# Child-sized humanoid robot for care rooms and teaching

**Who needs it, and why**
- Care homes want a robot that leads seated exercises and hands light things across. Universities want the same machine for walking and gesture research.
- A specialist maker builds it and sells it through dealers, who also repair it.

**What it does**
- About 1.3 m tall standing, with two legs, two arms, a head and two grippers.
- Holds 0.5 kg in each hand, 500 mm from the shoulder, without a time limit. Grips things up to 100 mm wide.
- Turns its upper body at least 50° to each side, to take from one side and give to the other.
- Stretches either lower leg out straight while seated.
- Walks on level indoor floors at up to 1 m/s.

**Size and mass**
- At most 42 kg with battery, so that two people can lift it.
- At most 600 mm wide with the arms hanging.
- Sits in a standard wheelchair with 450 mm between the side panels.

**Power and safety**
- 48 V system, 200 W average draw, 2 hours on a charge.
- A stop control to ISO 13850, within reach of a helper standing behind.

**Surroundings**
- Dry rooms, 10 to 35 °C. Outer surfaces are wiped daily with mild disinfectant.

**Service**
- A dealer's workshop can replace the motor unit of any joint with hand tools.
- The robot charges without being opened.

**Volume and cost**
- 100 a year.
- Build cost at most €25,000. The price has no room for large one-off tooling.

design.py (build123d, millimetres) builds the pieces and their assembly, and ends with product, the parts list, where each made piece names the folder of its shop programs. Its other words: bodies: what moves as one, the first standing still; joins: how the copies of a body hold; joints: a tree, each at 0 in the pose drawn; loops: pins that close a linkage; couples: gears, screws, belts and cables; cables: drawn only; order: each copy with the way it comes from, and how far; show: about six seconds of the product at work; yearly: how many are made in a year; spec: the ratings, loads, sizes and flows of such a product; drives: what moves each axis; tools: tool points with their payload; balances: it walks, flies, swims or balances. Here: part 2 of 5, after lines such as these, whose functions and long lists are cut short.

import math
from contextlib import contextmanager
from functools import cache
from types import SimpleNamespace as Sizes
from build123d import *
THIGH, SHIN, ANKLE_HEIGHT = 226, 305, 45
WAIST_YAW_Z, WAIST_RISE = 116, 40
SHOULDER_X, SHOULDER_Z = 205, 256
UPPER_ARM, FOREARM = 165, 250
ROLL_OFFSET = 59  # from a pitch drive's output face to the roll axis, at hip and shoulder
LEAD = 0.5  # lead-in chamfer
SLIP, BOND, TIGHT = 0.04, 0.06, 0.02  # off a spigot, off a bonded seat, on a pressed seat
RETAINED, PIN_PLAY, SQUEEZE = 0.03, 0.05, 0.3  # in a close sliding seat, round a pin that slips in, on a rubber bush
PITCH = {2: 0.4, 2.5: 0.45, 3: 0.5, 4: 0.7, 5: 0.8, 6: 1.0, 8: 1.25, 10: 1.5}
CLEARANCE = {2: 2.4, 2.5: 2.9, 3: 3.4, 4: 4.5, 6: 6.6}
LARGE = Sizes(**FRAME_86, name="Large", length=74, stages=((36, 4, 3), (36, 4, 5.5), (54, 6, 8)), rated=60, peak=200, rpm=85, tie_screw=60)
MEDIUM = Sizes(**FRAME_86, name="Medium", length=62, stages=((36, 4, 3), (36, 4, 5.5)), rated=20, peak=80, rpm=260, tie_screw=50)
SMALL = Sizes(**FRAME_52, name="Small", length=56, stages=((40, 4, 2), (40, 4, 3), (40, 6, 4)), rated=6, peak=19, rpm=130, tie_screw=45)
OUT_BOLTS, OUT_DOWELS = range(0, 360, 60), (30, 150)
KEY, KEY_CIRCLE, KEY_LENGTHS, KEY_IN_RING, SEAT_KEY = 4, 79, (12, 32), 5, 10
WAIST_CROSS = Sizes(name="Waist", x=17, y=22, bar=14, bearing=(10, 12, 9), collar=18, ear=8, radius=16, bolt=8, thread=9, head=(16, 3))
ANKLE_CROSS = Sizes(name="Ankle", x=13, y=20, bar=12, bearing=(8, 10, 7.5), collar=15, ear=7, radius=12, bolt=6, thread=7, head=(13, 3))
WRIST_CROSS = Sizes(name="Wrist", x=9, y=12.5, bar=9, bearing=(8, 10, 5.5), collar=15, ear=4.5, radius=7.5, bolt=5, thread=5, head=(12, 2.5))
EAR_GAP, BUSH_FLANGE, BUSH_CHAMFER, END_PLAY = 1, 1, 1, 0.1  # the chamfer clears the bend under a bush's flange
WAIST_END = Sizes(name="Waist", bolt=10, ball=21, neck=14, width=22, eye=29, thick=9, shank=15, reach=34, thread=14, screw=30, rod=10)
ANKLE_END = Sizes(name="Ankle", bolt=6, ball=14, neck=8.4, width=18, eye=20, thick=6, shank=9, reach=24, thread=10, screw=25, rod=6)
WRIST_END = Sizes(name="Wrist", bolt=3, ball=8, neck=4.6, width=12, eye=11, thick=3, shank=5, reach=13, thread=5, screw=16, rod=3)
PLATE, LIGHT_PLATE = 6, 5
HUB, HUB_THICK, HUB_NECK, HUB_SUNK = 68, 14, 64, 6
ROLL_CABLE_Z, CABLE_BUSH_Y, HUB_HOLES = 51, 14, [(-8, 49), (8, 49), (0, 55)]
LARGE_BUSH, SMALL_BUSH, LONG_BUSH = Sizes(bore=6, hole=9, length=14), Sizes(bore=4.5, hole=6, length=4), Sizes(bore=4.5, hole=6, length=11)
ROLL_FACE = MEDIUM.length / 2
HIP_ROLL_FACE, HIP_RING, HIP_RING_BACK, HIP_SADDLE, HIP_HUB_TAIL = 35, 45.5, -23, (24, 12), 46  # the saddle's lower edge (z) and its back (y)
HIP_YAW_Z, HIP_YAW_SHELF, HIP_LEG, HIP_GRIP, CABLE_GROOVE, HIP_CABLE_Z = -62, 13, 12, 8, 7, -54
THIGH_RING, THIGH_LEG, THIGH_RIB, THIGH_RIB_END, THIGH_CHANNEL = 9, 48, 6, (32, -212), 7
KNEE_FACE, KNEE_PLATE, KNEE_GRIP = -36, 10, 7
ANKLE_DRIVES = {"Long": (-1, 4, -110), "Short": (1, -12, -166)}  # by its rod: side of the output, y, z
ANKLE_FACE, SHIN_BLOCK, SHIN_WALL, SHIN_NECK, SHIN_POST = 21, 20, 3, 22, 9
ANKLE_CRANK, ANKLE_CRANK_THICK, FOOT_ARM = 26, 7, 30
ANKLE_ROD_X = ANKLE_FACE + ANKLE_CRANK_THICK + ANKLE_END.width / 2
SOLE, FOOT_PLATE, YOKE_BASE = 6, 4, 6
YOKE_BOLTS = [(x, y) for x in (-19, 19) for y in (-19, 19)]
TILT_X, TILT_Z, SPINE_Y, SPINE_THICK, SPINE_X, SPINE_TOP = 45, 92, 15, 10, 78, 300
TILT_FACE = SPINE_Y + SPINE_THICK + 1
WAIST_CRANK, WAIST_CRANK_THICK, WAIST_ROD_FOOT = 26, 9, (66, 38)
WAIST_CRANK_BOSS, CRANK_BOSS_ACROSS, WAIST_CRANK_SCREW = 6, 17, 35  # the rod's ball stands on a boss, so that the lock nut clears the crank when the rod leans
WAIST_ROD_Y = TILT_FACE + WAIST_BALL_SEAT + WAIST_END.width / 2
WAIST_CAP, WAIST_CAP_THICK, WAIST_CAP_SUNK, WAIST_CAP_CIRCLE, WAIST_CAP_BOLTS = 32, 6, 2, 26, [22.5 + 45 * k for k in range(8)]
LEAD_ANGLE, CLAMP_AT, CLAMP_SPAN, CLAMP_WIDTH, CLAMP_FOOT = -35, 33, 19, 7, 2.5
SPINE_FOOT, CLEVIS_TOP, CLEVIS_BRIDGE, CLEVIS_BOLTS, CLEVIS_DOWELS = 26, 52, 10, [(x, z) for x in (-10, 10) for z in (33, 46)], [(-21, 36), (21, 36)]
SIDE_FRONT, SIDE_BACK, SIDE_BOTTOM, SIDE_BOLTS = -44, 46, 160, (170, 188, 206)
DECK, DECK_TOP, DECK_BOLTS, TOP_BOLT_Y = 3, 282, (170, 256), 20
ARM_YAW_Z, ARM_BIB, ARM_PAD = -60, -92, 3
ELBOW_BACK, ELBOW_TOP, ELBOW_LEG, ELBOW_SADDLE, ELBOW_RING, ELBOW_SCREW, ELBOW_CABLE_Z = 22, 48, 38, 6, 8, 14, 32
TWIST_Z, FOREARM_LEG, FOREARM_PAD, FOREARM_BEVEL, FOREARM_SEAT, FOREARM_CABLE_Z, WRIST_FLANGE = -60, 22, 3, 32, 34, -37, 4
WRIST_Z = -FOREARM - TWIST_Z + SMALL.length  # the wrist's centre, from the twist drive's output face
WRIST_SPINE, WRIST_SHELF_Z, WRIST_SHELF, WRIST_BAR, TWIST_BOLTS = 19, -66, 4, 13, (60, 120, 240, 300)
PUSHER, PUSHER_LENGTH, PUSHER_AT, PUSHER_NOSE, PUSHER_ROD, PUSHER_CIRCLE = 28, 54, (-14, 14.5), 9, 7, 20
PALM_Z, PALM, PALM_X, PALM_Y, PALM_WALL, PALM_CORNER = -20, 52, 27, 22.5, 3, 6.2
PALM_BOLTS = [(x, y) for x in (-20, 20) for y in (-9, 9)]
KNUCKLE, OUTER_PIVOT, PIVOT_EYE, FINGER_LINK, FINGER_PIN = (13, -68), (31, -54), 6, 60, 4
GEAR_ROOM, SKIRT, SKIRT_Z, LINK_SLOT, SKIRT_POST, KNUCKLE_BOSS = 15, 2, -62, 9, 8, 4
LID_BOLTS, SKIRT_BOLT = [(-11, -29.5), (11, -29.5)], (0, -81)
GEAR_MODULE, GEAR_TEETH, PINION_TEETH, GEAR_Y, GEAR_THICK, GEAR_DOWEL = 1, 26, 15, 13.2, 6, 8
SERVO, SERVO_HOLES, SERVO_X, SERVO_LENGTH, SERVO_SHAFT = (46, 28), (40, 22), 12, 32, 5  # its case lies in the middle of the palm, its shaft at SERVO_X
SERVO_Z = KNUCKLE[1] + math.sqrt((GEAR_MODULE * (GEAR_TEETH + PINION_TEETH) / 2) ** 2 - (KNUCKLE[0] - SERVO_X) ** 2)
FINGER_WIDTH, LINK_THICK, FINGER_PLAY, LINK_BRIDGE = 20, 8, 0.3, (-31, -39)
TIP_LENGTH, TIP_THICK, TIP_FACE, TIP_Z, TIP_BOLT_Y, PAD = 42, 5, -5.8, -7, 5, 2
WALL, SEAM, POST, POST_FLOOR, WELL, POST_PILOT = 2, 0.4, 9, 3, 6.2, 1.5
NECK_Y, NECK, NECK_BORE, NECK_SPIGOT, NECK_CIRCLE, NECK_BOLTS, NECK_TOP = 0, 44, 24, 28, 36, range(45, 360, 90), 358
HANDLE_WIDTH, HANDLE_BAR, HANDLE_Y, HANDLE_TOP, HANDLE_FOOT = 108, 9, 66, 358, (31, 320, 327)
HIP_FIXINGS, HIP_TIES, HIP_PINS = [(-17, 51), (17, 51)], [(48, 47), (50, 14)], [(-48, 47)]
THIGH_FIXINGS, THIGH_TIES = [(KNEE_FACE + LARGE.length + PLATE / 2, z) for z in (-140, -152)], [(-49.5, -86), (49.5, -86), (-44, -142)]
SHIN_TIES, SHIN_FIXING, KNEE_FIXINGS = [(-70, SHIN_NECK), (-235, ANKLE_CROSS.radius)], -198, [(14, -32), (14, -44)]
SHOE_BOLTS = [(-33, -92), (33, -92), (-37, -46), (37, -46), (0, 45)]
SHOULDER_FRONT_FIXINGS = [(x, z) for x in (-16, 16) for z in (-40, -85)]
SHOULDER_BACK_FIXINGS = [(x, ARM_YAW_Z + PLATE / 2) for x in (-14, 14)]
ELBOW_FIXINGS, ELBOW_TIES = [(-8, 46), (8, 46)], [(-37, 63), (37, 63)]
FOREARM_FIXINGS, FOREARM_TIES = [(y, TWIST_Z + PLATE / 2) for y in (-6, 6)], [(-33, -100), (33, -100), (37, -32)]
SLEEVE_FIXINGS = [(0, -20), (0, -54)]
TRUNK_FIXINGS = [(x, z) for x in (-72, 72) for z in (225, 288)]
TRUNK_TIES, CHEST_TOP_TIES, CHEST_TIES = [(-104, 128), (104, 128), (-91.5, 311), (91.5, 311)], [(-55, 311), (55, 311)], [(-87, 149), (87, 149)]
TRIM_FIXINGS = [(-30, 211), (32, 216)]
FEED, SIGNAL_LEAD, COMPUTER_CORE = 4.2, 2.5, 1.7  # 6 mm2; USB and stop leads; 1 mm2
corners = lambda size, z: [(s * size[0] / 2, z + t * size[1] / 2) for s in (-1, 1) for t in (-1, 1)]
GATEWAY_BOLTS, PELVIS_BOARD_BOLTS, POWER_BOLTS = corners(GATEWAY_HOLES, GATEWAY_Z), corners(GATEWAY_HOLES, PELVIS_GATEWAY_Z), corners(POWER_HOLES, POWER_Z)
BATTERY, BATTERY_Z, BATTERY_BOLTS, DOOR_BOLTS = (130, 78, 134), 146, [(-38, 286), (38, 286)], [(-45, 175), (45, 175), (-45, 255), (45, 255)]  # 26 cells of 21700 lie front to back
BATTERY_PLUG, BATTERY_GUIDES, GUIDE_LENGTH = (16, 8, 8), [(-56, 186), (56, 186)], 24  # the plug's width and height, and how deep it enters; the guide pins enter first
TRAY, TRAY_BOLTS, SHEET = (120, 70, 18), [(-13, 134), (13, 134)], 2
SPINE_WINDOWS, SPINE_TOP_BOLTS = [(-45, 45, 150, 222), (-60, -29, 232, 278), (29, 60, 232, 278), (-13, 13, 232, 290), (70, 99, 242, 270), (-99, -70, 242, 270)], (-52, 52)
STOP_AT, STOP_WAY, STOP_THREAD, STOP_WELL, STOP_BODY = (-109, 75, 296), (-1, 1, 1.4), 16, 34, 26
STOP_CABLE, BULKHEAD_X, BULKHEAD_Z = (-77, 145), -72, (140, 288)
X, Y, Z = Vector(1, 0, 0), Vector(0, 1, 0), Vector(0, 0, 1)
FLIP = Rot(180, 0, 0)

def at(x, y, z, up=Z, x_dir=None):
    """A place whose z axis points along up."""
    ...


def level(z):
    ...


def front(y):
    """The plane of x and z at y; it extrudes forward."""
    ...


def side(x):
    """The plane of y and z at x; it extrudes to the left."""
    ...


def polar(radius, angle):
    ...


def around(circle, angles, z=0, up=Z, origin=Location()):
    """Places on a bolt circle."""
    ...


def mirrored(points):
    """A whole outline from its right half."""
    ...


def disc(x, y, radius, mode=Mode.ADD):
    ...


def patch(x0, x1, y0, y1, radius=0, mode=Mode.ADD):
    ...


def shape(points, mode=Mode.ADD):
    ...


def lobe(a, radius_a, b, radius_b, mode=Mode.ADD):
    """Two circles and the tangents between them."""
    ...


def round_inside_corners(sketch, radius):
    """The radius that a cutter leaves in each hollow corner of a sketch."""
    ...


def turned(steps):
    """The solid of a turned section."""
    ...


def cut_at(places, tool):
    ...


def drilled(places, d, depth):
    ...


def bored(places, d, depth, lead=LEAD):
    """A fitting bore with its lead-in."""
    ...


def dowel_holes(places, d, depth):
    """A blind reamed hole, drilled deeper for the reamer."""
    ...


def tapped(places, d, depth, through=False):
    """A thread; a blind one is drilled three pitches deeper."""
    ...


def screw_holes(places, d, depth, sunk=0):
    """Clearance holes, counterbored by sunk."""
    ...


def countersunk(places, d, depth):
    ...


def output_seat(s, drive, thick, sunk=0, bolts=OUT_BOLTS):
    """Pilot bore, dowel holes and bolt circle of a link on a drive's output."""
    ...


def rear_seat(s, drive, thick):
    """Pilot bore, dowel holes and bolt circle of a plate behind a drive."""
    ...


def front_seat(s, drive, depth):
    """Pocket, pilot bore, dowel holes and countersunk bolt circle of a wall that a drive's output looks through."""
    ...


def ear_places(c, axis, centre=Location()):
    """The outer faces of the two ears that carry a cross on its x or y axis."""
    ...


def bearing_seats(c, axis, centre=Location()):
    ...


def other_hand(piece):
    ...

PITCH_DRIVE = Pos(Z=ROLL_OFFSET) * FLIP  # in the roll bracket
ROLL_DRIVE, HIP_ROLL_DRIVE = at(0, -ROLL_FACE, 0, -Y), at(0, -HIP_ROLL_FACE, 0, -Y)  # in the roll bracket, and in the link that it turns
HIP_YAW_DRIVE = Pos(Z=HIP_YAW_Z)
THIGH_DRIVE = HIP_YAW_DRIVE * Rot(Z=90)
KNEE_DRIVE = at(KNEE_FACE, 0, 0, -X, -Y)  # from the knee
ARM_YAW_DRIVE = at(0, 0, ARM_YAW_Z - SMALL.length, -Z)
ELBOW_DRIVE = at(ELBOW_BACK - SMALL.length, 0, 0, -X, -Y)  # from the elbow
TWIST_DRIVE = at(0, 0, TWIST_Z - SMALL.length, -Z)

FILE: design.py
def make_hip_roll_bracket():
    """On the hip pitch drive's output, it holds the roll drive by its front, close to the leg's load. A saddle over the case braces the wall."""
    face, back, (saddle_z, saddle_back), under = 1 - HIP_ROLL_FACE, ROLL_FACE + PLATE, HIP_SADDLE, ROLL_OFFSET - HUB_THICK
    with BuildPart() as part:
        with BuildSketch(front(HIP_RING_BACK)) as wall:
            Circle(HIP_RING)
            shape(mirrored([(HUB / 2, ROLL_OFFSET), (HIP_RING, 0)]))
        extrude(amount=HIP_RING_BACK - face)
        with BuildSketch(front(back)):
            add(wall.sketch_local)
            patch(-HUB, HUB, -HUB, saddle_z, mode=Mode.SUBTRACT)
        extrude(amount=back - HIP_RING_BACK)
        with BuildSketch(side(-HUB)) as slope:
            shape([(HIP_RING_BACK + 6, 0), (HIP_RING_BACK + 6, saddle_z), (saddle_back, under), (back, under), (back, 0)])
            fillet(slope.vertices().group_by(Axis.Y)[-1].sort_by(Axis.X)[0], 10)
        extrude(amount=2 * HUB, mode=Mode.SUBTRACT)
        with BuildSketch(level(ROLL_OFFSET)):
            for s in (1, -1):
                shape([(s * HUB, HIP_RING_BACK), (s * HIP_RING, HIP_RING_BACK), (s * HIP_HUB_TAIL / 2, back), (s * HUB, back)])
        extrude(amount=-ROLL_OFFSET, mode=Mode.SUBTRACT)
        front_seat(LARGE, HIP_ROLL_DRIVE, back - face)
        output_seat(LARGE, PITCH_DRIVE, ROLL_OFFSET / 2, sunk=ROLL_OFFSET / 2 - HIP_GRIP)
        drilled([at(0, back, ROLL_CABLE_Z, Y)], LARGE_BUSH.hole, back)  # cable way
        tapped([at(x, back, z, Y) for x, z in HIP_FIXINGS], 3, 7)
    return part.part


def make_hip_bracket():
    """From the hip roll drive's output to the hip yaw drive's output."""
    half, face, top = LARGE.flange / 2, -HIP_ROLL_FACE - HIP_LEG, HIP_YAW_Z + HIP_YAW_SHELF
    with BuildPart() as part:
        with BuildSketch(side(-half)) as section:
            shape([(face, half), (face, HIP_YAW_Z), (half, HIP_YAW_Z), (half, top), (-HIP_ROLL_FACE, top), (-HIP_ROLL_FACE, half)])
            fillet(section.vertices().group_by(Axis.X)[0].sort_by(Axis.Y)[0], HIP_LEG)
            round_inside_corners(section, 5.5)
        extrude(amount=2 * half)
        with BuildSketch(front(half)):
            Circle(half)
            patch(-half, half, HIP_YAW_Z, 0)
        extrude(amount=half - face, mode=Mode.INTERSECT)
        with BuildSketch(level(HIP_YAW_Z)):
            Circle(half)
            patch(-half, half, face, 0)
        extrude(amount=half - HIP_YAW_Z, mode=Mode.INTERSECT)
        output_seat(LARGE, HIP_ROLL_DRIVE, HIP_LEG, sunk=HIP_LEG - HIP_GRIP)
        output_seat(MEDIUM, HIP_YAW_DRIVE, HIP_YAW_SHELF, sunk=HIP_YAW_SHELF - HIP_GRIP)
        with BuildSketch(front(face + PLATE)):  # the cable's groove
            Circle(LARGE.boss / 2 + 2)
            lobe((0, 0), CABLE_GROOVE / 2, (0, HIP_CABLE_Z), CABLE_GROOVE / 2)
        extrude(amount=PLATE, mode=Mode.SUBTRACT)
        with BuildSketch(front(-HIP_ROLL_FACE - 2)):  # room for its bend
            lobe((0, HIP_CABLE_Z + 8), CABLE_GROOVE / 2, (0, HIP_CABLE_Z), CABLE_GROOVE / 2)
        extrude(amount=HIP_LEG, mode=Mode.SUBTRACT)
        drilled([at(0, face, HIP_CABLE_Z, -Y)], CABLE_GROOVE - 0.5, -face)  # and its way through the shelf
    return part.part


def make_thigh_frame():
    """From the back of the hip yaw drive to the back of the knee drive: a channel, with ribs on its outer face that run out past the knee's upper bolts."""
    top, inner, half, (rib_y, rib_z) = HIP_YAW_Z - MEDIUM.length, KNEE_FACE + LARGE.length, THIGH_LEG / 2, THIGH_RIB_END
    knee = Pos(Z=-THIGH) * KNEE_DRIVE
    with BuildPart() as part:
        with BuildSketch(level(top)) as ring:
            Circle(MEDIUM.case / 2)
            patch(0, inner + PLATE, -half, half)
            round_inside_corners(ring, 6.5)
        extrude(amount=-THIGH_RING)
        with BuildSketch(side(inner)) as leg:
            disc(0, -THIGH, LARGE.case / 2)
            patch(-half, half, -THIGH, top)
            round_inside_corners(leg, 25)
            lobe((0, top - 24), THIGH_CHANNEL, (0, top - 44), THIGH_CHANNEL, Mode.SUBTRACT)  # cable way
        extrude(amount=PLATE)
        with BuildSketch(side(inner + PLATE)):
            add(leg.sketch_local)
            patch(-rib_y, rib_y, rib_z, top, mode=Mode.INTERSECT)
            patch(-THIGH_CHANNEL, THIGH_CHANNEL, rib_z, top, mode=Mode.SUBTRACT)
        extrude(amount=THIGH_RIB)
        rear_seat(MEDIUM, THIGH_DRIVE, THIGH_RING)
        rear_seat(LARGE, knee, PLATE)
        bored(around(KEY_CIRCLE, LARGE.keys[:1], -LARGE.length, Z, knee), KEY - TIGHT, PLATE + THIGH_RIB, 0.3)  # this one goes on through a rib
        with BuildSketch(side(inner + PLATE)):  # the ribs end at the pilot bore, and leave room for the screws' heads
            disc(0, -THIGH, LARGE.pilot / 2 + 0.5)
            for a in LARGE.bolts[1:3]:
                (y0, z0), (y1, z1) = polar(LARGE.circle / 2, a), polar(LARGE.pilot / 2, a)
                lobe((y0, z0 - THIGH), 4.5, (y1, z1 - THIGH), 4.5)
        extrude(amount=THIGH_RIB, mode=Mode.SUBTRACT)
        tapped([at(x, s * half, z, Y * s) for x, z in THIGH_FIXINGS for s in (1, -1)], 3, 7)
    return part.part


def ankle_drive(rod, s=1):
    """An ankle drive's place in the shin on side s."""
    way, y, z = ANKLE_DRIVES[rod]
    return at(s * way * ANKLE_FACE, y, z, X * s * way, Y * s * way)


@cache
def make_left_shin_frame():
    c, tube, ankle = ANKLE_CROSS, SMALL.case / 2 + 0.5 + SHIN_WALL, -SHIN
    inner, outer, knee_back = c.x + EAR_GAP, c.x + EAR_GAP + c.ear, KNEE_FACE - KNEE_PLATE
    with BuildPart() as part:
        with BuildSketch(side(knee_back)) as profile:
            Circle(LARGE.flange / 2)
            patch(-SHIN_NECK, SHIN_NECK, -110, 0)
            lobe(ANKLE_DRIVES["Long"][1:], tube, ANKLE_DRIVES["Short"][1:], tube)
            patch(-c.radius, c.radius, ankle, -110)
            disc(0, ankle, c.radius)
            round_inside_corners(profile, 6.5)
            lobe((0, ankle + 50), 5.5, (0, ankle + 58), 5.5, Mode.SUBTRACT)
            lobe((0, ankle + 82), 5.5, (0, ankle + 96), 5.5, Mode.SUBTRACT)
        extrude(amount=outer - knee_back)
        with BuildSketch(front(SMALL.case)) as elevation:
            fork = [(SHIN_POST, -212), (SHIN_POST, ankle + 42), (outer, ankle + 28), (outer, ankle - 20), (inner, ankle - 20), (inner, ankle + 22)]
            shape([(knee_back, 30), (KNEE_FACE, 30), (KNEE_FACE, -50), (-18, -62), (SHIN_POST, -62), (SHIN_POST, -120), (SHIN_BLOCK, -134), (SHIN_BLOCK, -198),
                   *mirrored(fork), (-SHIN_POST, -156), (-SHIN_BLOCK, -142), (-SHIN_BLOCK, -76), (knee_back, -60)])
            round_inside_corners(elevation, 5.5)
        extrude(amount=2 * SMALL.case, mode=Mode.INTERSECT)
        output_seat(LARGE, KNEE_DRIVE, KNEE_PLATE, sunk=KNEE_PLATE - KNEE_GRIP)
        for rod in ANKLE_DRIVES:
            front_seat(SMALL, ankle_drive(rod), 2 * SHIN_BLOCK)
        bearing_seats(c, X, Pos(Z=ankle))
        screw_holes([at(0, back, z, Y) for z, back in SHIN_TIES], 3, 2 * SHIN_NECK)
        tapped([at(0, c.radius, SHIN_FIXING, Y)], 3, 7)
        tapped([at(knee_back, y, z, -X) for y, z in KNEE_FIXINGS], 3, KNEE_PLATE, through=True)
    return part.part


def make_right_shin_frame():
    return other_hand(make_left_shin_frame())


def make_crank(s, radius, thick, bolt, sunk, boss=0):
    """On a drive's output; the rod's bolt stands opposite the dowels."""
    with BuildPart() as part:
        with BuildSketch():
            lobe((0, 0), s.flange / 2 - 1, (0, -radius), bolt + 0.5)
        extrude(amount=thick)
        if boss:
            with BuildSketch(level(thick)):
                disc(0, -radius, CRANK_BOSS_ACROSS / 2)
            extrude(amount=boss)
        output_seat(s, Location(), thick, sunk)
        tapped([Pos(0, -radius, thick + boss)], bolt, thick + boss, through=True)
    return part.part


def make_ankle_crank():
    return make_crank(SMALL, ANKLE_CRANK, ANKLE_CRANK_THICK, ANKLE_END.bolt, 3)


def make_waist_crank():
    return make_crank(MEDIUM, WAIST_CRANK, WAIST_CRANK_THICK, WAIST_END.bolt, 4, WAIST_CRANK_BOSS)


def make_cross(c):
    """Its arms hold the screws' heads off the bushes' flanges by the end play."""
    x, y, deep = c.x + END_PLAY, c.y + END_PLAY, c.thread + 1.6 * PITCH[c.bolt]
    with BuildPart() as part:
        with BuildSketch() as outline:
            Rectangle(2 * x, c.bar)
            Rectangle(c.bar, 2 * y)
            round_inside_corners(outline, c.bar / 4 + 0.5)
        extrude(amount=c.bar / 2, both=True)
        tapped([at(0, s * y, 0, Y * s) for s in (1, -1)], c.bolt, deep)
        if c is WRIST_CROSS:  # its short arms have one thread, right through
            tapped([at(x, 0, 0, X)], c.bolt, 2 * x, through=True)
        else:
            tapped([at(s * x, 0, 0, X * s) for s in (1, -1)], c.bolt, deep)
    return part.part


def rod_length(e, centres):
    return round(centres - 2 * (e.reach - e.thread))


def make_rod(e, centres):
    """Threaded at both ends; its origin lies in its middle."""
    half = rod_length(e, centres) / 2
    with BuildPart() as part:
        add(turned([(0, half), (e.rod, half, e.rod / 10), (e.rod, -half, e.rod / 10), (0, -half)]))
    return part.part


def make_stud(e, centres):
    with BuildPart() as part:
        Cylinder(e.rod / 2, rod_length(e, centres), align=(Align.CENTER, Align.CENTER, Align.MAX))
    return part.part


ROD_CENTRES = {rod: math.hypot(SHIN + z, y + ANKLE_CRANK - FOOT_ARM) for rod, (_, y, z) in ANKLE_DRIVES.items()}
WAIST_ROD = math.dist((TILT_X + WAIST_CRANK, WAIST_ROD_Y, TILT_Z), (*WAIST_ROD_FOOT, 0))
FOOT_TOP, FOOT_DOWELS = SOLE + FOOT_PLATE - ANKLE_HEIGHT, (-12, 12)


def make_ankle_yoke():
    """Two ears for the cross, and the two lugs behind them that the rods pull on."""
    c, bar, base = ANKLE_CROSS, ANKLE_ROD_X - ANKLE_END.width / 2, FOOT_TOP + YOKE_BASE
    inner, outer = c.y + EAR_GAP, c.y + EAR_GAP + c.ear
    with BuildPart() as part:
        with BuildSketch(level(FOOT_TOP)):
            patch(-bar, bar, -outer, FOOT_ARM + 6)
        extrude(amount=YOKE_BASE)
        for y in (outer, -inner):
            with BuildSketch(front(y)):
                Circle(c.radius)
                patch(-c.radius, c.radius, base, 0)
            extrude(amount=c.ear)
        for x in (-bar, bar - c.ear):
            with BuildSketch(side(x)):
                disc(FOOT_ARM, 0, 6)
                patch(FOOT_ARM - 6, FOOT_ARM + 6, base, 0)
            extrude(amount=c.ear)
        bearing_seats(c, Y)
        tapped([at(s * bar, FOOT_ARM, 0, X * s) for s in (1, -1)], ANKLE_END.bolt, c.ear, through=True)
        tapped([at(x, y, FOOT_TOP, -Z) for x, y in YOKE_BOLTS], 4, YOKE_BASE, through=True)
        bored([at(0, y, FOOT_TOP, -Z) for y in FOOT_DOWELS], 5 + PIN_PLAY, YOKE_BASE, 0.3)
    return part.part


def make_foot_plate():
    with BuildPart() as part:
        with BuildSketch(level(FOOT_TOP)):
            patch(-43, 43, -126, 52, 41)
            patch(-24, 24, -116, -84, 9, Mode.SUBTRACT)
        extrude(amount=-FOOT_PLATE)
        countersunk([at(x, y, FOOT_TOP - FOOT_PLATE, -Z) for x, y in YOKE_BOLTS], 4, FOOT_PLATE)
        countersunk([at(x, y, FOOT_TOP - FOOT_PLATE, -Z) for x, y in SHOE_BOLTS], 3, FOOT_PLATE)
        bored([Pos(0, y, FOOT_TOP) for y in FOOT_DOWELS], 5 - TIGHT, FOOT_PLATE, 0.3)
    return part.part


YAW_FLANGE = Pos(Z=-WAIST_RISE)  # from the waist's centre
WAIST_BASE, WAIST_BEAM = 10, -18
LEAD_WAY = Pos(Z=WAIST_BASE - WAIST_RISE) * Rot(Z=LEAD_ANGLE)  # on the yoke's base, with x along the leads
CLAMP_SEATS = [Pos(CLAMP_AT, s * CLAMP_SPAN / 2) for s in (1, -1)]
FEED_APART, NETWORK_ABOVE = 2.4, 2.4  # the two feeds lie either side of that x, and the network lead in the nook between them


def make_waist_yoke():
    """On the waist yaw drive: two ears for the cross, and a beam with two arms for the rods."""
    c, bottom, base = WAIST_CROSS, 4 - WAIST_RISE, WAIST_BASE - WAIST_RISE
    inner, outer, (rod_x, rod_y), boss = c.y + EAR_GAP, c.y + EAR_GAP + c.ear, WAIST_ROD_FOOT, WAIST_END.bolt
    arm = rod_x - WAIST_END.width / 2
    with BuildPart() as part:
        with BuildSketch(front(rod_y + boss)) as elevation:
            shape(mirrored([(36, bottom), (arm, -14), (arm, boss), (arm - 10, boss), (arm - 10, -8), (arm - 20, WAIST_BEAM)]))
            round_inside_corners(elevation, 6.5)
        extrude(amount=2 * boss)
        with BuildSketch(side(-arm)):
            disc(rod_y, 0, boss)
            patch(rod_y - boss, rod_y + boss, bottom, 0)
        extrude(amount=2 * arm, mode=Mode.INTERSECT)
        with BuildSketch(level(bottom)):
            patch(-36, 36, -outer, 0, 15)
            patch(-36, 36, -15.5, rod_y + boss)
        extrude(amount=base - bottom)
        with BuildSketch(level(base)) as blend:  # from the rear ear into the beam
            patch(-c.radius, c.radius, inner - 1.5, rod_y)
            patch(-2 * c.radius, 2 * c.radius, rod_y - boss, rod_y)
            round_inside_corners(blend, 6.2)
        extrude(amount=WAIST_BEAM - base)
        with BuildSketch(level(bottom)):
            Circle(MEDIUM.flange / 2)
        extrude(amount=-WAIST_RISE - bottom)
        for y in (outer, -inner):
            with BuildSketch(front(y)):
                Circle(c.radius)
                patch(-c.radius, c.radius, base, 0)
            extrude(amount=c.ear)
        output_seat(MEDIUM, YAW_FLANGE, WAIST_BASE, sunk=4)
        bored([LEAD_WAY], MEDIUM.boss, WAIST_BASE / 2, 2.5)  # no sharp edge under the leads
        tapped([LEAD_WAY * seat for seat in CLAMP_SEATS], 3, base - bottom, through=True)
        bearing_seats(c, Y)
        tapped([at(s * arm, rod_y, 0, X * s) for s in (1, -1)], WAIST_END.bolt, 10, through=True)
        tapped(around(WAIST_CAP_CIRCLE, WAIST_CAP_BOLTS, origin=ear_places(c, Y)[1]), 2, 4.5)
    return part.part


def make_lead_clamp():
    """A saddle that holds the three leads down on the waist yoke, 6 mm clear of the clevis at full roll"""
    half, top = FEED_APART + FEED / 2, FEED / 2 + NETWORK_ABOVE + SIGNAL_LEAD / 2
    with BuildPart() as part:
        with BuildSketch():
            lobe((CLAMP_AT, -CLAMP_SPAN / 2), CLAMP_WIDTH / 2, (CLAMP_AT, CLAMP_SPAN / 2), CLAMP_WIDTH / 2)
        extrude(amount=CLAMP_FOOT)
        with BuildSketch(side(CLAMP_AT)):
            patch(-half - WALL, half + WALL, -top, top + WALL, 4)
            patch(-CLAMP_SPAN, CLAMP_SPAN, -CLAMP_SPAN, 0, mode=Mode.SUBTRACT)
        extrude(amount=CLAMP_WIDTH / 2, both=True)
        with BuildSketch(side(CLAMP_AT)):
            patch(-half, half, -FEED, FEED, FEED / 2)
            lobe((0, 0), SIGNAL_LEAD / 2, (0, top - SIGNAL_LEAD / 2), SIGNAL_LEAD / 2)
        extrude(amount=CLAMP_WIDTH, both=True, mode=Mode.SUBTRACT)
        screw_holes([seat * Pos(Z=CLAMP_FOOT) for seat in CLAMP_SEATS], 3, CLAMP_FOOT)
    return part.part


def waist_cap_section():
    recess, deep = WAIST_CROSS.collar + 1, BUSH_FLANGE + WAIST_CROSS.head[1] + 0.4
    return [(0, WAIST_CAP_THICK), (WAIST_CAP, WAIST_CAP_THICK, LEAD), (WAIST_CAP, 0), (recess, 0), (recess, deep), (0, deep)]


def make_waist_cap():
    with BuildPart() as part:
        add(turned(waist_cap_section()))
        screw_holes(around(WAIST_CAP_CIRCLE, WAIST_CAP_BOLTS, WAIST_CAP_THICK), 2, WAIST_CAP_THICK, sunk=WAIST_CAP_SUNK)
    return part.part


def tilt_drive(s):
    return at(s * TILT_X, TILT_FACE, TILT_Z, Y, X * s)


def shoulder_drive(s):
    return at(s * (SHOULDER_X - ROLL_OFFSET), 0, SHOULDER_Z, X * s, (0, *polar(1, 30)))  # turned so that its plugs lie in front of the spine


def make_spine():
    """The trunk's main plate: it carries the waist's clevis and the two tilt drives, with a web for boards and battery."""
    c, back, middle, rim = WAIST_CROSS, SPINE_Y + SPINE_THICK, SPINE_Y + SPINE_THICK / 2, MEDIUM.case / 2 + 5
    outer = c.x + EAR_GAP + c.ear
    with BuildPart() as part:
        with BuildSketch(front(back)) as outline:
            patch(-SPINE_X, SPINE_X, TILT_Z, SPINE_TOP)
            patch(-outer, outer, SPINE_FOOT, TILT_Z)
            for s in (1, -1):
                disc(s * TILT_X, TILT_Z, rim)
            patch(-SPINE_X - 16, SPINE_X + 16, TILT_Z + 44, SIDE_BOTTOM - 5, 6)
            round_inside_corners(outline, 4.5)
            for x0, x1, z0, z1 in SPINE_WINDOWS:
                patch(x0, x1, z0, z1, 8.5, Mode.SUBTRACT)
        extrude(amount=SPINE_THICK)
        for s in (1, -1):
            front_seat(MEDIUM, tilt_drive(s), SPINE_THICK)
        screw_holes(behind(CLEVIS_BOLTS, back), 6, SPINE_THICK)
        bored(behind(CLEVIS_DOWELS, SPINE_Y, -1), 5 + PIN_PLAY, SPINE_THICK, 0.3)
        bored(behind(BATTERY_GUIDES, back), 6 - TIGHT, SPINE_THICK, 0.3)
        tapped([at(s * SPINE_X, middle, z, X * s) for s in (1, -1) for z in SIDE_BOLTS], 4, 8)
        tapped([Pos(x, middle, SPINE_TOP) for x in SPINE_TOP_BOLTS], 4, 7)
        tapped([at(x, SPINE_Y, z, -Y) for x, z in POWER_BOLTS + GATEWAY_BOLTS + TRUNK_FIXINGS + TRAY_BOLTS], 3, SPINE_THICK, through=True)
        tapped([at(x, back, z, Y) for x, z in BATTERY_BOLTS], 4, SPINE_THICK, through=True)
        screw_holes([at(x, back, z, Y) for x, z in CHEST_TIES], 3, SPINE_THICK)
        drilled(behind([STOP_CABLE], back), SMALL_BUSH.hole, SPINE_THICK)  # cable way
    return part.part


def make_waist_clevis():
    """The two ears that hang the trunk on the waist's cross. The spine stands on their ledges, bolted and dowelled to their bridge."""
    c, back, bridge = WAIST_CROSS, SPINE_Y + SPINE_THICK, SPINE_Y - CLEVIS_BRIDGE
    inner, outer = c.x + EAR_GAP, c.x + EAR_GAP + c.ear
    with BuildPart() as part:
        with BuildSketch(side(-outer)):
            shape([(-c.radius, 0), polar(c.radius, -20), (back, 20), (back, SPINE_FOOT), (SPINE_Y, SPINE_FOOT), (SPINE_Y, CLEVIS_TOP), (bridge, CLEVIS_TOP), (-c.radius, 14)])
            Circle(c.radius)
        extrude(amount=2 * outer)
        with BuildSketch(front(back)):
            patch(-inner, inner, -2 * c.radius, SPINE_FOOT + 1, 4.5)
        extrude(amount=back + c.radius, mode=Mode.SUBTRACT)
        with BuildSketch(front(bridge)):
            patch(-inner, inner, 0, 2 * CLEVIS_TOP)
        extrude(amount=bridge + c.radius, mode=Mode.SUBTRACT)
        bearing_seats(c, X)
        tapped(behind(CLEVIS_BOLTS, SPINE_Y), 6, CLEVIS_BRIDGE, through=True)
        dowel_holes(behind(CLEVIS_DOWELS, SPINE_Y), 5 - TIGHT, 8)
    return part.part


def make_shoulder_plate():
    """The left one as drawn; the right one is the same, moved across."""
    outer = SPINE_X + PLATE
    with BuildPart() as part:
        with BuildSketch(side(SPINE_X)):
            patch(SIDE_FRONT, SIDE_BACK, SIDE_BOTTOM, SPINE_TOP)
            shape([(SIDE_BACK, 225), (SIDE_BACK, SIDE_BOTTOM), (28, SIDE_BOTTOM)], Mode.SUBTRACT)
            patch(-30, 8, 170, 198, 8.5, Mode.SUBTRACT)
        extrude(amount=PLATE)
        rear_seat(MEDIUM, shoulder_drive(1), PLATE)
        bored([at(SPINE_X, 0, SHOULDER_Z, -X)], MEDIUM.pilot, PLATE)
        screw_holes([at(outer, SPINE_Y + SPINE_THICK / 2, z, X) for z in SIDE_BOLTS], 4, PLATE)
        tapped([at(outer, y, z, X) for y, z in TRIM_FIXINGS], 3, PLATE, through=True)
        tapped([at(outer - PLATE / 2, SIDE_FRONT, z, -Y) for z in DECK_BOLTS], 3, 6)
        tapped([Pos(outer - PLATE / 2, s * TOP_BOLT_Y, SPINE_TOP) for s in (1, -1)], 3, 7)
    return part.part


def make_top_plate():
    """Ties spine and shoulder plates together, and carries neck and handle."""
    top, half = SPINE_TOP + PLATE, SPINE_X + PLATE + 2
    with BuildPart() as part:
        with BuildSketch(level(top)) as outline:
            patch(-half, half, -26, 28, 3)
            patch(-HANDLE_WIDTH / 2 - 2, HANDLE_WIDTH / 2 + 2, 0, HANDLE_Y + 8, 6)
            round_inside_corners(outline, 10)
            patch(-HANDLE_WIDTH / 2 + 12, HANDLE_WIDTH / 2 - 12, 28, 2 * HANDLE_Y, 8.5, Mode.SUBTRACT)  # an arm for each of the handle's posts
            for s in (1, -1):
                patch(s * 30, s * (SPINE_X - 6), -18, SPINE_Y - 3, 8.5, Mode.SUBTRACT)
        extrude(amount=-PLATE)
        bored([Pos(0, NECK_Y, top)], NECK_SPIGOT, PLATE)
        countersunk([Pos(x, SPINE_Y + SPINE_THICK / 2, top) for x in SPINE_TOP_BOLTS], 4, PLATE)
        countersunk([Pos(s * (SPINE_X + PLATE / 2), t * TOP_BOLT_Y, top) for s in (1, -1) for t in (1, -1)], 3, PLATE)
        countersunk(around(NECK_CIRCLE, NECK_BOLTS, SPINE_TOP, -Z, Pos(Y=NECK_Y)), 4, PLATE)
        tapped([Pos(s * (HANDLE_WIDTH - HANDLE_BAR) / 2, HANDLE_Y, top) for s in (1, -1)], 3, PLATE, through=True)
    return part.part


def make_arm_bracket():
    """From the shoulder roll drive's output to the back of the arm yaw drive."""
    half, face = MEDIUM.flange / 2, -ROLL_FACE - PLATE
    with BuildPart() as part:
        with BuildSketch(front(-ROLL_FACE)) as bib:
            Circle(half)
            shape(mirrored([(half, 0), (half, ARM_YAW_Z), (21, ARM_BIB)]))
            fillet(bib.vertices().group_by(Axis.Y)[0], 6)
            lobe((0, ARM_YAW_Z + 18), 4.2, (0, ARM_YAW_Z + PLATE + 4.4), 4.2, Mode.SUBTRACT)  # cable way
            lobe((0, ARM_YAW_Z - 12), 8, (0, ARM_BIB + 14), 8, Mode.SUBTRACT)
        extrude(amount=PLATE)
        with BuildSketch(front(-ROLL_FACE)):  # thicker where it bends most, below the drive's pilot
            add(bib.sketch_local)
            patch(-half, half, ARM_YAW_Z, -MEDIUM.pilot / 2 - 1, mode=Mode.INTERSECT)
        extrude(amount=-ARM_PAD)
        with BuildSketch(level(ARM_YAW_Z)) as shelf:
            Circle(half)
            patch(-22, 22, 0, -face)
            patch(-half, half, face, 0)
            round_inside_corners(shelf, 6.5)
        extrude(amount=PLATE)
        output_seat(MEDIUM, ROLL_DRIVE, PLATE)
        rear_seat(SMALL, ARM_YAW_DRIVE, PLATE)
        tapped([at(x, face, z, -Y) for x, z in SHOULDER_FRONT_FIXINGS], 3, PLATE + ARM_PAD, through=True)
        tapped([at(x, -face, z, Y) for x, z in SHOULDER_BACK_FIXINGS], 3, 7)
    return part.part


ELBOW_HEAD = UPPER_ARM + ARM_YAW_Z - SMALL.length  # the arm yaw drive's output, above the elbow

def make_elbow_bracket():
    """From the arm yaw drive's output to the back of the elbow drive, with a saddle over its case; its origin lies in the elbow."""
    half, outer, ring = ELBOW_TOP / 2, ELBOW_BACK + LIGHT_PLATE, SMALL.case / 2 + 1
    with BuildPart() as part:
        with BuildSketch(level(ELBOW_HEAD)) as head:
            patch(-half, half, -half, half, 9)
            patch(0, outer, -ELBOW_LEG / 2, ELBOW_LEG / 2)
            round_inside_corners(head, 4.2)
        extrude(amount=-PLATE)
        with BuildSketch(side(ELBOW_BACK)) as leg:
            Circle(ring)
            patch(-ELBOW_LEG / 2, ELBOW_LEG / 2, 0, ELBOW_HEAD)
            round_inside_corners(leg, 8.5)
        extrude(amount=LIGHT_PLATE)
        with BuildSketch(side(ELBOW_BACK)):  # the ring behind the drive stands out through the cover's opening
            Circle(ring)
        extrude(amount=ELBOW_RING)
        with BuildSketch(side(ELBOW_BACK)):
            add(leg.sketch_local)
            patch(-ELBOW_TOP, ELBOW_TOP, -ELBOW_TOP, ELBOW_LEG / 2, mode=Mode.SUBTRACT)
            Circle(SMALL.case / 2 + 0.5, mode=Mode.SUBTRACT)
        extrude(amount=-ELBOW_SADDLE)
        drilled([at(outer, 0, ELBOW_CABLE_Z, X)], LONG_BUSH.hole, LIGHT_PLATE + ELBOW_SADDLE)  # cable way
        output_seat(SMALL, at(0, 0, ELBOW_HEAD, -Z), PLATE)
        rear_seat(SMALL, ELBOW_DRIVE, ELBOW_RING)
        tapped([at(x, s * half, z, Y * s) for x, z in ELBOW_FIXINGS for s in (1, -1)], 3, 6)
    return part.part


def make_forearm_bracket():
    """From the elbow drive's output to the back of the twist drive. Its leg is as wide as the flange, and bevelled where the shell narrows."""
    face, half, wide = ELBOW_BACK - SMALL.length, FOREARM_LEG / 2, SMALL.flange / 2
    with BuildPart() as part:
        with BuildSketch(side(face)) as leg:
            Circle(wide)
            patch(-wide, wide, TWIST_Z, 0)
        extrude(amount=-PLATE)
        with BuildSketch(side(face)):
            add(leg.sketch_local)
            patch(-SMALL.flange, SMALL.flange, -SMALL.pilot / 2 - 1.5, SMALL.flange, mode=Mode.SUBTRACT)
        extrude(amount=FOREARM_PAD)
        with BuildSketch(level(TWIST_Z)) as shelf:
            Circle(SMALL.case / 2 + 1)
            patch(0, FOREARM_SEAT, -half, half)
            patch(face - PLATE, 0, -wide, wide)
            round_inside_corners(shelf, 6.5)
        extrude(amount=PLATE)
        with BuildSketch(level(TWIST_Z)):
            for s in (1, -1):
                shape([(face - PLATE, s * half), (face - PLATE, s * wide), (face, s * wide)])
        extrude(amount=FOREARM_BEVEL, mode=Mode.SUBTRACT)
        with BuildSketch(side(face - PLATE)):  # cable way
            lobe((0, FOREARM_CABLE_Z + 6), 3.2, (0, FOREARM_CABLE_Z), 3.2)
        extrude(amount=PLATE + FOREARM_PAD, mode=Mode.SUBTRACT)
        output_seat(SMALL, ELBOW_DRIVE, PLATE)
        rear_seat(SMALL, TWIST_DRIVE, PLATE)
        tapped([at(FOREARM_SEAT, y, z, X) for y, z in FOREARM_FIXINGS], 3, 6)
    return part.part


def pusher_bolts(t):
    """The two screws of the pusher on side t."""
    return [(PUSHER_AT[0] + x, t * (PUSHER_AT[1] + y)) for x, y in (polar(PUSHER_CIRCLE / 2, 45), polar(PUSHER_CIRCLE / 2, 225))]


def make_wrist_frame():
    """On the twist drive's output: a spine, a shelf for the two pushers, and the wrist's fork."""
    c, under = WRIST_CROSS, WRIST_SHELF_Z - WRIST_SHELF
    inner, outer = c.x + EAR_GAP, c.x + EAR_GAP + c.ear
    with BuildPart() as part:
        with BuildSketch(side(-outer)):
            patch(-WRIST_BAR / 2, WRIST_BAR / 2, WRIST_Z, under)
            lobe((0, WRIST_Z), c.radius, (0, WRIST_Z + 10), WRIST_BAR / 2)
        extrude(amount=2 * outer)
        with BuildSketch(front(c.radius)):
            patch(-inner, inner, WRIST_Z - 20, WRIST_Z + 13, 4.5)
            patch(-inner, inner, WRIST_Z + 19, under - 8, 4.5)
        extrude(amount=2 * c.radius, mode=Mode.SUBTRACT)
        with BuildSketch(level(under)):
            patch(-25, WRIST_SPINE, -26, 26, 12)
            for t in (1, -1):
                patch(-40, PUSHER_AT[0] + PUSHER_NOSE / 2, t * PUSHER_AT[1] - PUSHER_NOSE / 2, t * PUSHER_AT[1] + PUSHER_NOSE / 2, mode=Mode.SUBTRACT)
        extrude(amount=WRIST_SHELF)
        with BuildSketch(front(14)):
            patch(WRIST_SPINE - PLATE - 4.2, WRIST_SPINE, WRIST_SHELF_Z, -WRIST_FLANGE)
            patch(-WRIST_SPINE, WRIST_SPINE - PLATE, WRIST_SHELF_Z, -WRIST_FLANGE, 4.2, Mode.SUBTRACT)
        extrude(amount=28)
        with BuildSketch():
            Circle(SMALL.flange / 2)
            patch(0, WRIST_SPINE, -SMALL.flange / 2, SMALL.flange / 2)
        extrude(amount=-WRIST_FLANGE)
        output_seat(SMALL, FLIP, WRIST_FLANGE, bolts=TWIST_BOLTS)
        drilled(around(SMALL.carrier_circle, OUT_DOWELS, 0, -Z, FLIP), SMALL.dowel + PIN_PLAY, WRIST_FLANGE + 2)  # on through the spine's fillet
        drilled(around(SMALL.out_circle, TWIST_BOLTS, under, -Z), SMALL_BUSH.hole, WRIST_SHELF)  # the driver reaches the flange screws through these
        screw_holes([at(x, y, under, -Z) for t in (1, -1) for x, y in pusher_bolts(t)], 2.5, WRIST_SHELF)
        bearing_seats(c, X, Pos(Z=WRIST_Z))
        tapped([at(WRIST_SPINE, y, z, X) for y, z in SLEEVE_FIXINGS], 3, PLATE, through=True)
    return part.part


def make_pusher_case():
    """Its origin lies on the front face; the rod leaves toward -z."""
    with BuildPart() as part:
        add(turned([(0, PUSHER_LENGTH), (PUSHER, PUSHER_LENGTH, 1), (PUSHER, 0, LEAD), (PUSHER_NOSE - 0.1, 0), (PUSHER_NOSE - 0.1, -WRIST_SHELF),
                    (PUSHER_ROD + 0.06, -WRIST_SHELF), (PUSHER_ROD + 0.06, 34), (0, 34)]))
        drilled(around(PUSHER_CIRCLE, range(45, 360, 90), 0, -Z), 2.5, 6)
    return part.part


def make_pusher_rod():
    """Its origin lies in the bolt of the rod end."""
    with BuildPart() as part:
        add(turned([(0, 44), (PUSHER_ROD, 44), (PUSHER_ROD, 0), (0, 0)]))
        Box(PUSHER_ROD, PUSHER_ROD, 6.4)
        drilled([at(0, PUSHER_ROD / 2, 0, Y)], WRIST_END.bolt, PUSHER_ROD)
    return part.part


# ================================================================ gripper
WRIST_CABLE, PALM_CABLE = polar(SMALL.out_circle / 2, TWIST_BOLTS[-1]), (20, 0)
WRIST_SLACK = {"left": [(22, -28, -97), (26, 20, -111)], "right": [(26, -16, -98), (28, 12, -112)]}
SERVO_PLACE = at(SERVO_X, PALM_WALL - PALM_Y, SERVO_Z, Y)
SERVO_BOLTS = [(x - SERVO_X, y) for x, y in corners(SERVO_HOLES, 0)]
PINION_SEAT = GEAR_Y + PALM_Y - PALM_WALL  # from the back of the servo
FINGER_SPREAD = (OUTER_PIVOT[0] - KNUCKLE[0], OUTER_PIVOT[1] - KNUCKLE[1])


def make_wrist_plate():
    c, top = WRIST_CROSS, PALM_Z + LIGHT_PLATE
    inner, outer = c.y + EAR_GAP, c.y + EAR_GAP + c.ear
    with BuildPart() as part:
        with BuildSketch(level(PALM_Z)):
            Circle(PALM / 2)
        extrude(amount=LIGHT_PLATE)
        for y in (outer, -inner):
            with BuildSketch(front(y)):
                lobe((0, 0), c.radius, (PUSHER_AT[0], 0), 3)
                patch(PUSHER_AT[0] - 3, c.radius, top, 0)
            extrude(amount=c.ear)
        bearing_seats(c, Y)
        tapped([at(PUSHER_AT[0], s * outer, 0, Y * s) for s in (1, -1)], WRIST_END.bolt, c.ear, through=True)
        bored([at(0, 0, PALM_Z, -Z)], SMALL.boss, LIGHT_PLATE)
        screw_holes([Pos(x, y, top) for x, y in PALM_BOLTS], 3, LIGHT_PLATE)
        drilled([Pos(*PALM_CABLE, top)], LONG_BUSH.hole, LIGHT_PLATE)
    return part.part


def palm_outline(sketch):
    nose = GEAR_ROOM + SKIRT
    patch(-PALM_X, PALM_X, KNUCKLE[1], PALM_Z - PLATE)
    lobe((-KNUCKLE[0], KNUCKLE[1]), nose, KNUCKLE, nose)
    for s in (1, -1):
        pivot = s * OUTER_PIVOT[0], OUTER_PIVOT[1]
        lobe((s * KNUCKLE[0], KNUCKLE[1]), nose, pivot, PIVOT_EYE)
        lobe((pivot[0] - s * 12, pivot[1] + 12), PIVOT_EYE, pivot, PIVOT_EYE)
    round_inside_corners(sketch, PALM_CORNER)


def palm_room():
    """For the servo and the two gears; the wall between the gears ends in a blunt tip."""
    with BuildSketch(mode=Mode.PRIVATE) as room:
        with Locations((0, SERVO_Z)):
            RectangleRounded(SERVO[0] + 1, SERVO[1] + 1, PALM_CORNER)
        for s in (1, -1):
            disc(s * KNUCKLE[0], KNUCKLE[1], GEAR_ROOM)
        patch(-KNUCKLE[0], KNUCKLE[0], KNUCKLE[1] - 9, SERVO_Z)
    return room.sketch


def palm_pins(pivot, y, up=Y):
    return [at(s * pivot[0], y, pivot[1], up) for s in (1, -1)]


def make_palm():
    floor, rim, boss = PALM_WALL - PALM_Y, PALM_Y - PALM_WALL, -LINK_THICK / 2 - FINGER_PLAY
    with BuildPart() as part:
        with BuildSketch(front(rim)) as outline:
            palm_outline(outline)
        extrude(amount=rim + PALM_Y)
        add(through_y(palm_room(), floor, rim), mode=Mode.SUBTRACT)
        with BuildSketch(front(rim)):  # the lid's half of the skirt comes here
            patch(-PALM, PALM, SKIRT_Z - PALM, SKIRT_Z)
        extrude(amount=rim - LINK_SLOT / 2, mode=Mode.SUBTRACT)
        with BuildSketch(front(LINK_SLOT / 2)):
            for s in (1, -1):
                patch(s * SKIRT_POST / 2, s * PALM, SKIRT_Z - PALM, SKIRT_Z)
        extrude(amount=LINK_SLOT, mode=Mode.SUBTRACT)
        with BuildSketch(front(boss)):
            for s in (1, -1):
                disc(s * KNUCKLE[0], KNUCKLE[1], KNUCKLE_BOSS)
        extrude(amount=boss - floor)
        add(turned([(0, PALM_Z + 2.5), (SMALL.boss - SLIP, PALM_Z + 2.5, LEAD), (SMALL.boss - SLIP, PALM_Z), (PALM, PALM_Z), (PALM, PALM_Z - PLATE), (0, PALM_Z - PLATE)]))
        tapped([Pos(x, y, PALM_Z) for x, y in PALM_BOLTS], 3, 5.5)
        drilled([Pos(*PALM_CABLE, PALM_Z)], LONG_BUSH.hole + 0.5, PALM_Z - SERVO_Z)
        tapped(behind(LID_BOLTS, rim), 2.5, 6)
        tapped(behind([SKIRT_BOLT], LINK_SLOT / 2), 2.5, 8)
        countersunk([SERVO_PLACE * at(x, y, -PALM_WALL, -Z) for x, y in SERVO_BOLTS], 2.5, PALM_WALL)
        bored(palm_pins(KNUCKLE, boss), FINGER_PIN - TIGHT, PALM_Y + boss, 0.3)
        for y, way in ((rim, Y), (-PALM_Y, -Y)):
            bored(palm_pins(OUTER_PIVOT, y, way), FINGER_PIN - TIGHT, rim + PALM_WALL / 2, 0.3)
    return part.part


def make_palm_lid():
    """With its half of the skirt, in which the gears run."""
    rim = PALM_Y - PALM_WALL
    with BuildPart() as part:
        with BuildSketch(front(PALM_Y)) as outline:
            palm_outline(outline)
        extrude(amount=PALM_WALL)
        with BuildSketch(front(rim)):
            add(outline.sketch_local)
            add(palm_room(), mode=Mode.SUBTRACT)
            patch(-PALM, PALM, SKIRT_Z - FINGER_PLAY, 0, mode=Mode.SUBTRACT)
        extrude(amount=rim - LINK_SLOT / 2)
        countersunk(behind([*LID_BOLTS, SKIRT_BOLT], PALM_Y), 2.5, PALM_Y)
        bored(palm_pins(KNUCKLE, rim, -Y) + palm_pins(OUTER_PIVOT, PALM_Y), FINGER_PIN + PIN_PLAY, PALM_WALL, 0.3)
    return part.part


def make_servo_case():
    """Its origin lies on its back, in line with the shaft."""
    with BuildPart() as part:
        with BuildSketch():
            with Locations((-SERVO_X, 0)):
                RectangleRounded(*SERVO, 5)
        extrude(amount=SERVO_LENGTH)
        drilled([Pos(Z=SERVO_LENGTH)], SERVO_SHAFT + 0.06, 10)
        drilled([at(x, y, 0, -Z) for x, y in SERVO_BOLTS], 2.5, 6)
    return part.part


def make_servo_shaft():
    foot, d, tip = SERVO_LENGTH - 10, SERVO_SHAFT - SLIP, PINION_SEAT + GEAR_THICK
    with BuildPart() as part:
        add(turned([(0, foot), (d, foot), (d, tip, 0.3), (0, tip)]))
        with BuildSketch(level(PINION_SEAT)):
            patch(d / 2 - 0.5, SERVO_SHAFT, -SERVO_SHAFT, SERVO_SHAFT)
        extrude(amount=GEAR_THICK, mode=Mode.SUBTRACT)
    return part.part


BACKLASH = 0.08


def gear_outline(teeth):
    """Involute teeth of 20 degrees, one of them on +x."""
    pitch = GEAR_MODULE * teeth / 2
    base, root, tip = pitch * math.cos(math.radians(20)), pitch - 1.25 * GEAR_MODULE, pitch + GEAR_MODULE
    involute = lambda r: math.tan(a := math.acos(min(base / r, 1))) - a
    half = lambda r: math.degrees((math.pi * GEAR_MODULE / 2 - BACKLASH) / (2 * pitch) + involute(pitch) - involute(r))
    spot = lambda r, a: Vector(*polar(r, a))
    edges, step = [], 360 / teeth
    for a in (k * step for k in range(teeth)):
        for s in (-1, 1):
            edges.append(Edge.make_line(spot(root, a + s * half(base)), spot(base, a + s * half(base))))
            edges.append(Edge.make_three_point_arc(*(spot(r, a + s * half(r)) for r in (base, pitch, tip))))
        edges.append(Edge.make_line(spot(tip, a - half(tip)), spot(tip, a + half(tip))))
        edges.append(Edge.make_line(spot(root, a + half(base)), spot(root, a + step - half(base))))
    return Face(Wire(edges))


GEAR_DOWEL_ANGLE = 90 / GEAR_TEETH  # a quarter of a pitch, so that two like gears mesh


def make_finger_gear():
    with BuildPart() as part:
        with BuildSketch():
            add(gear_outline(GEAR_TEETH))
        extrude(amount=GEAR_THICK)
        bored([Pos(Z=GEAR_THICK)], FINGER_PIN + PIN_PLAY, GEAR_THICK, 0.3)
        bored(around(2 * GEAR_DOWEL, [GEAR_DOWEL_ANGLE], GEAR_THICK), 3 - TIGHT, GEAR_THICK, 0.3)
    return part.part


def make_pinion():
    """A stock pinion with a D bore: it slips onto the shaft, the flat drives it and retaining compound keeps it there."""
    with BuildPart() as part:
        with BuildSketch():
            Circle(SERVO_SHAFT / 2)
            patch(SERVO_SHAFT / 2 - 0.5, SERVO_SHAFT, -SERVO_SHAFT, SERVO_SHAFT, mode=Mode.SUBTRACT)
        bore = extrude(amount=GEAR_THICK, mode=Mode.PRIVATE)
        with BuildSketch():
            add(gear_outline(PINION_TEETH))
        extrude(amount=GEAR_THICK)
        add(bore, mode=Mode.SUBTRACT)
    return part.part


def make_inner_link():
    """Hangs down from its pin; the gear lies against its hub."""
    with BuildPart() as part:
        with BuildSketch(front(LINK_THICK / 2)):
            lobe((0, 0), 5, (0, -FINGER_LINK), 4.5)
        extrude(amount=LINK_THICK)
        with BuildSketch(front(GEAR_Y)):
            lobe((0, 0), 4, (0, -GEAR_DOWEL), 3.5)
        extrude(amount=GEAR_Y)
        bored([at(0, GEAR_Y, 0, Y), at(0, LINK_THICK / 2, -FINGER_LINK, Y)], FINGER_PIN + PIN_PLAY, 2 * PALM_Y, 0.3)
        bored([at(0, GEAR_Y, -GEAR_DOWEL, Y)], 3 - TIGHT, 2 * PALM_Y, 0.3)
    return part.part


def make_outer_link():
    """A fork over the palm, and a narrower one over the finger."""
    palm, finger, (high, low) = PALM_Y + FINGER_PLAY, FINGER_WIDTH / 2 + FINGER_PLAY, LINK_BRIDGE
    with BuildPart() as part:
        with BuildSketch(front(palm + PALM_WALL)):
            lobe((0, 0), PIVOT_EYE, (0, -FINGER_LINK), 4.5)
        extrude(amount=2 * (palm + PALM_WALL))
        with BuildSketch(side(-10)) as plan:
            shape(mirrored([(palm, high), (palm, 10), (palm + PALM_WALL, 10), (palm + PALM_WALL, high - 3), (finger + PALM_WALL, low - 3), (finger + PALM_WALL, -70), (finger, -70), (finger, low)]))
            round_inside_corners(plan, 3.5)
        extrude(amount=20, mode=Mode.INTERSECT)
        bored([at(0, palm + PALM_WALL, 0, Y)], FINGER_PIN + PIN_PLAY, 4 * palm, 0.3)
        bored([at(0, finger + PALM_WALL, -FINGER_LINK, Y)], FINGER_PIN + PIN_PLAY, 4 * palm, 0.3)
    return part.part


def make_finger():
    """The coupler of the parallelogram; its origin lies in the inner link's pin."""
    seat = TIP_FACE + TIP_THICK
    with BuildPart() as part:
        with BuildSketch(front(FINGER_WIDTH / 2)) as outline:
            lobe((0, 0), 5, FINGER_SPREAD, 4.5)
            shape([(seat, 0), (seat, TIP_Z - 10), (seat + 6, TIP_Z - 10), (9, 3)])
            round_inside_corners(outline, 2.5)
        extrude(amount=FINGER_WIDTH)
        with BuildSketch(level(-6)):
            lobe((-10, 0), LINK_THICK / 2 + FINGER_PLAY, (6.5, 0), LINK_THICK / 2 + FINGER_PLAY)
        extrude(amount=30, mode=Mode.SUBTRACT)
        bored([at(x, FINGER_WIDTH / 2, z, Y) for x, z in ((0, 0), FINGER_SPREAD)], FINGER_PIN - TIGHT, FINGER_WIDTH, 0.3)
        tapped([at(seat, s * TIP_BOLT_Y, TIP_Z - 5, -X) for s in (1, -1)], 2.5, 9, through=True)
    return part.part


def make_fingertip():
    with BuildPart() as part:
        with BuildSketch(side(TIP_FACE)):
            patch(-FINGER_WIDTH / 2, FINGER_WIDTH / 2, TIP_Z - TIP_LENGTH, TIP_Z - 1, 2)
        extrude(amount=TIP_THICK)
        countersunk([at(TIP_FACE, s * TIP_BOLT_Y, TIP_Z - 5, -X) for s in (1, -1)], 2.5, TIP_THICK)
    return part.part


PAD_LENGTH = TIP_LENGTH - 10


def make_finger_pad():
    with BuildPart() as part:
        with BuildSketch():
            RectangleRounded(FINGER_WIDTH, PAD_LENGTH, 2)
        extrude(amount=PAD)
    return part.part


# ================================================================ sculpted skins
RIM = [360 * k / 32 for k in range(32)]


def rim(half, ahead, behind, fullness):
    """Points round a superellipse."""
    points = []
    for c, s in (polar(1, a) for a in RIM):
        scale = (abs(c) ** fullness + abs(s) ** fullness) ** (-1 / fullness)
        points.append((half * c * scale, (behind if s > 0 else ahead) * s * scale))
    return points


def closed_curve(points):
    return Wire([Edge.make_spline([Vector(*p) for p in points], periodic=True, parameters=list(range(len(points) + 1)))])


def four_arcs(points):
    """The same curve in quarters, for lofts whose sections fan out."""
    n, way = len(points) // 4, lambda k: (points[(k + 1) % len(points)] - points[k - 1]) / 2
    return Wire([Edge.make_spline([*points, points[0]][k:k + n + 1], [way(k), way(k + n)], parameters=list(range(n + 1)), scale=False) for k in range(0, 4 * n, n)])


def oval(*sizes):
    return Face(closed_curve(rim(*sizes)))


def even(rows, count):
    """Rows at even steps, on curves that pass through the given ones and never overshoot them."""
    steps = [math.hypot(b[0] - a[0], max(abs(v - u) for u, v in zip(a[1:-1], b[1:-1]))) for a, b in zip(rows, rows[1:])]
    rates = [[(v - u) / h for u, v in zip(a, b)] for a, b, h in zip(rows, rows[1:], steps)]
    slopes = [rates[0], *([2 * p * q / (p + q) if p * q > 0 else 0 for p, q in zip(a, b)] for a, b in zip(rates, rates[1:])), rates[-1]]
    out = []
    for i in range(count):
        s, k = i * sum(steps) / (count - 1), 0
        while k < len(steps) - 1 and s > steps[k]:
            s, k = s - steps[k], k + 1
        t, h = s / steps[k], steps[k]
        out.append([(1 + 2 * t) * (1 - t) ** 2 * a + t * (1 - t) ** 2 * h * p + t * t * (3 - 2 * t) * b + t * t * (t - 1) * h * q
                    for a, b, p, q in zip(rows[k], rows[k + 1], slopes[k], slopes[k + 1])])
    return out


def rings(rows, count, plane=Plane.XY):
    return [[plane.from_local_coords((u, v, row[0])) for u, v in rim(*row[1:])] for row in even(rows, count)]


def knee_rings(row, way):
    """Rings that close a limb with its own section, turned about the knee."""
    z, half, radius, _, n = row
    out = []
    for h in (radius * math.sin(math.radians(a)) for a in range(12, 85, 12)):
        wide, deep = half * (1 - (h / radius) ** n) ** (1 / n), math.sqrt(radius ** 2 - h ** 2)
        ring = []
        for c, s in (polar(1, a) for a in RIM):
            k = root(lambda k: abs(k * wide * c / half) ** n + (math.hypot(k * deep * s, h) / radius) ** n - 1, 0, 1.5)
            ring.append(Vector(k * wide * c, k * deep * s, z + way * h))
        out.append(ring)
    return out


def root(f, low, high):
    for _ in range(32):
        middle = (low + high) / 2
        low, high = (middle, high) if f(middle) * f(low) > 0 else (low, middle)
    return low


def skin(grid, shut=(False, False), curve=closed_curve):
    """The outer body through rings of points, and the room inside its wall."""
    middle = lambda ring: sum(ring, Vector()) / len(ring)
    inner = []
    for i, ring in enumerate(grid):
        before, after = grid[max(i - 1, 0)], grid[min(i + 1, len(grid) - 1)]
        normals = [(ring[(k + 1) % len(ring)] - ring[k - 1]).cross(after[k] - before[k]).normalized() for k in range(len(ring))]
        way = math.copysign(1, normals[0].dot(ring[0] - middle(ring)))
        inner.append([p - n * way * WALL for p, n in zip(ring, normals)])
    for end, is_shut in zip((0, -1), shut):
        ring, centre = grid[end], middle(grid[end])
        out = (ring[0] - centre).cross(ring[8] - centre).normalized()
        out *= math.copysign(1, out.dot(centre - middle(grid[2 if end == 0 else -3])))
        stop = out.dot(centre) + (-WALL if is_shut else 0)
        last = [p + out * (stop - out.dot(p)) for p in inner.pop(end)]
        while is_shut and max(out.dot(p) for p in inner[end]) > stop - 0.1:
            last = [p + out * (stop - out.dot(p)) for p in inner.pop(end)]
        inner.insert(0 if end == 0 else len(inner), last)
    return tuple(Solid.make_loft([curve(ring) for ring in g]) for g in (grid, inner))


def behind(spots, y=0, way=1):
    """Places for screws that come from behind (way 1) or from the front (way -1)."""
    return [at(x, y, z, Y * way) for x, z in spots]


def both_ways(places):
    """One post right across the room for each tie."""
    return [p * Pos(Z=-150) for p in places]


def hollow(outer, room, posts=(), length=300):
    """A shell, with posts that run from their places out to its wall. It is open where body and room end in one plane."""
    room = room.cut(*[place * Solid.make_cylinder(POST / 2, length) for place in posts]) if posts else room
    flat = lambda body: body.faces().filter_by(GeomType.PLANE)
    mouths = [(a, b) for a in flat(outer) for b in flat(room) if all(abs((Vector(v) - a.center()).dot(a.normal_at())) < 1e-3 for v in (*b.vertices(), b.center())) and (a.center() - b.center()).length < 10]
    walls = [f for f in (*outer.faces(), *room.faces()) if not any(f.is_same(end) for mouth in mouths for end in mouth)]
    add(Solid(Shell(walls + [Face(a.outer_wire(), [b.outer_wire()]) for a, b in mouths])) if mouths else outer.cut(room))


def keep_half(way, plane=Plane.ZX):
    split(bisect_by=plane.offset(way * SEAM / 2), keep=Keep.TOP if way > 0 else Keep.BOTTOM)


def screw_wells(places):
    """A sunk seat for a screw whose post stands on a frame."""
    cut_at(places, turned([(0, 150), (WELL, 150), (WELL, POST_FLOOR), (CLEARANCE[3], POST_FLOOR), (CLEARANCE[3], -3), (0, -3)]))


TIE_SEAT = -SEAM / 2 - POST_PILOT  # where the two posts of a tie meet


def tie_spigots(places):
    with Locations(*places):
        add(turned([(0, SEAM), (6, SEAM), (6, TIE_SEAT, 0.3), (0, TIE_SEAT)]))
    screw_wells([p * Pos(Z=TIE_SEAT + 1) for p in places])


def insert_holes(places):
    cut_at(places, turned([(0, 1), (4, 1), (4, -5), (3.2, -5), (3.2, -7), (0, -7)]))


def tie_sockets(places):
    drilled(places, 6.3, -TIE_SEAT)
    insert_holes([p * Pos(Z=TIE_SEAT) for p in places])


def through_y(sketch, y0=-150, y1=150):
    return extrude(front(y1) * sketch, amount=y1 - y0, dir=(0, -1, 0), mode=Mode.PRIVATE)


def edge_region(points, top, grow=0):
    """What lies above a curve that is given by its right half, moved out by grow."""
    curve = Edge.make_spline([Vector(*p) for p in [*[(-x, z) for x, z in points[:0:-1]], *points]])
    moved = [curve.position_at(t / 40) - curve.tangent_at(t / 40).cross(-Z) * grow for t in range(41)]
    a, b = moved[0], moved[-1]
    return Face(Wire([Edge.make_spline(moved), *Wire.make_polygon([b, (b.X, top), (a.X, top), a], close=False).edges()]))


# ---------------------------------------------------------------- trunk
SPINE_BACK = SPINE_Y + SPINE_THICK
DOOR = (BATTERY[0] + 3, BATTERY_Z - 1, 294)
BATTERY_BACK = SPINE_BACK + BATTERY[1]
STOP_PLACE = Plane(STOP_AT, z_dir=STOP_WAY).location
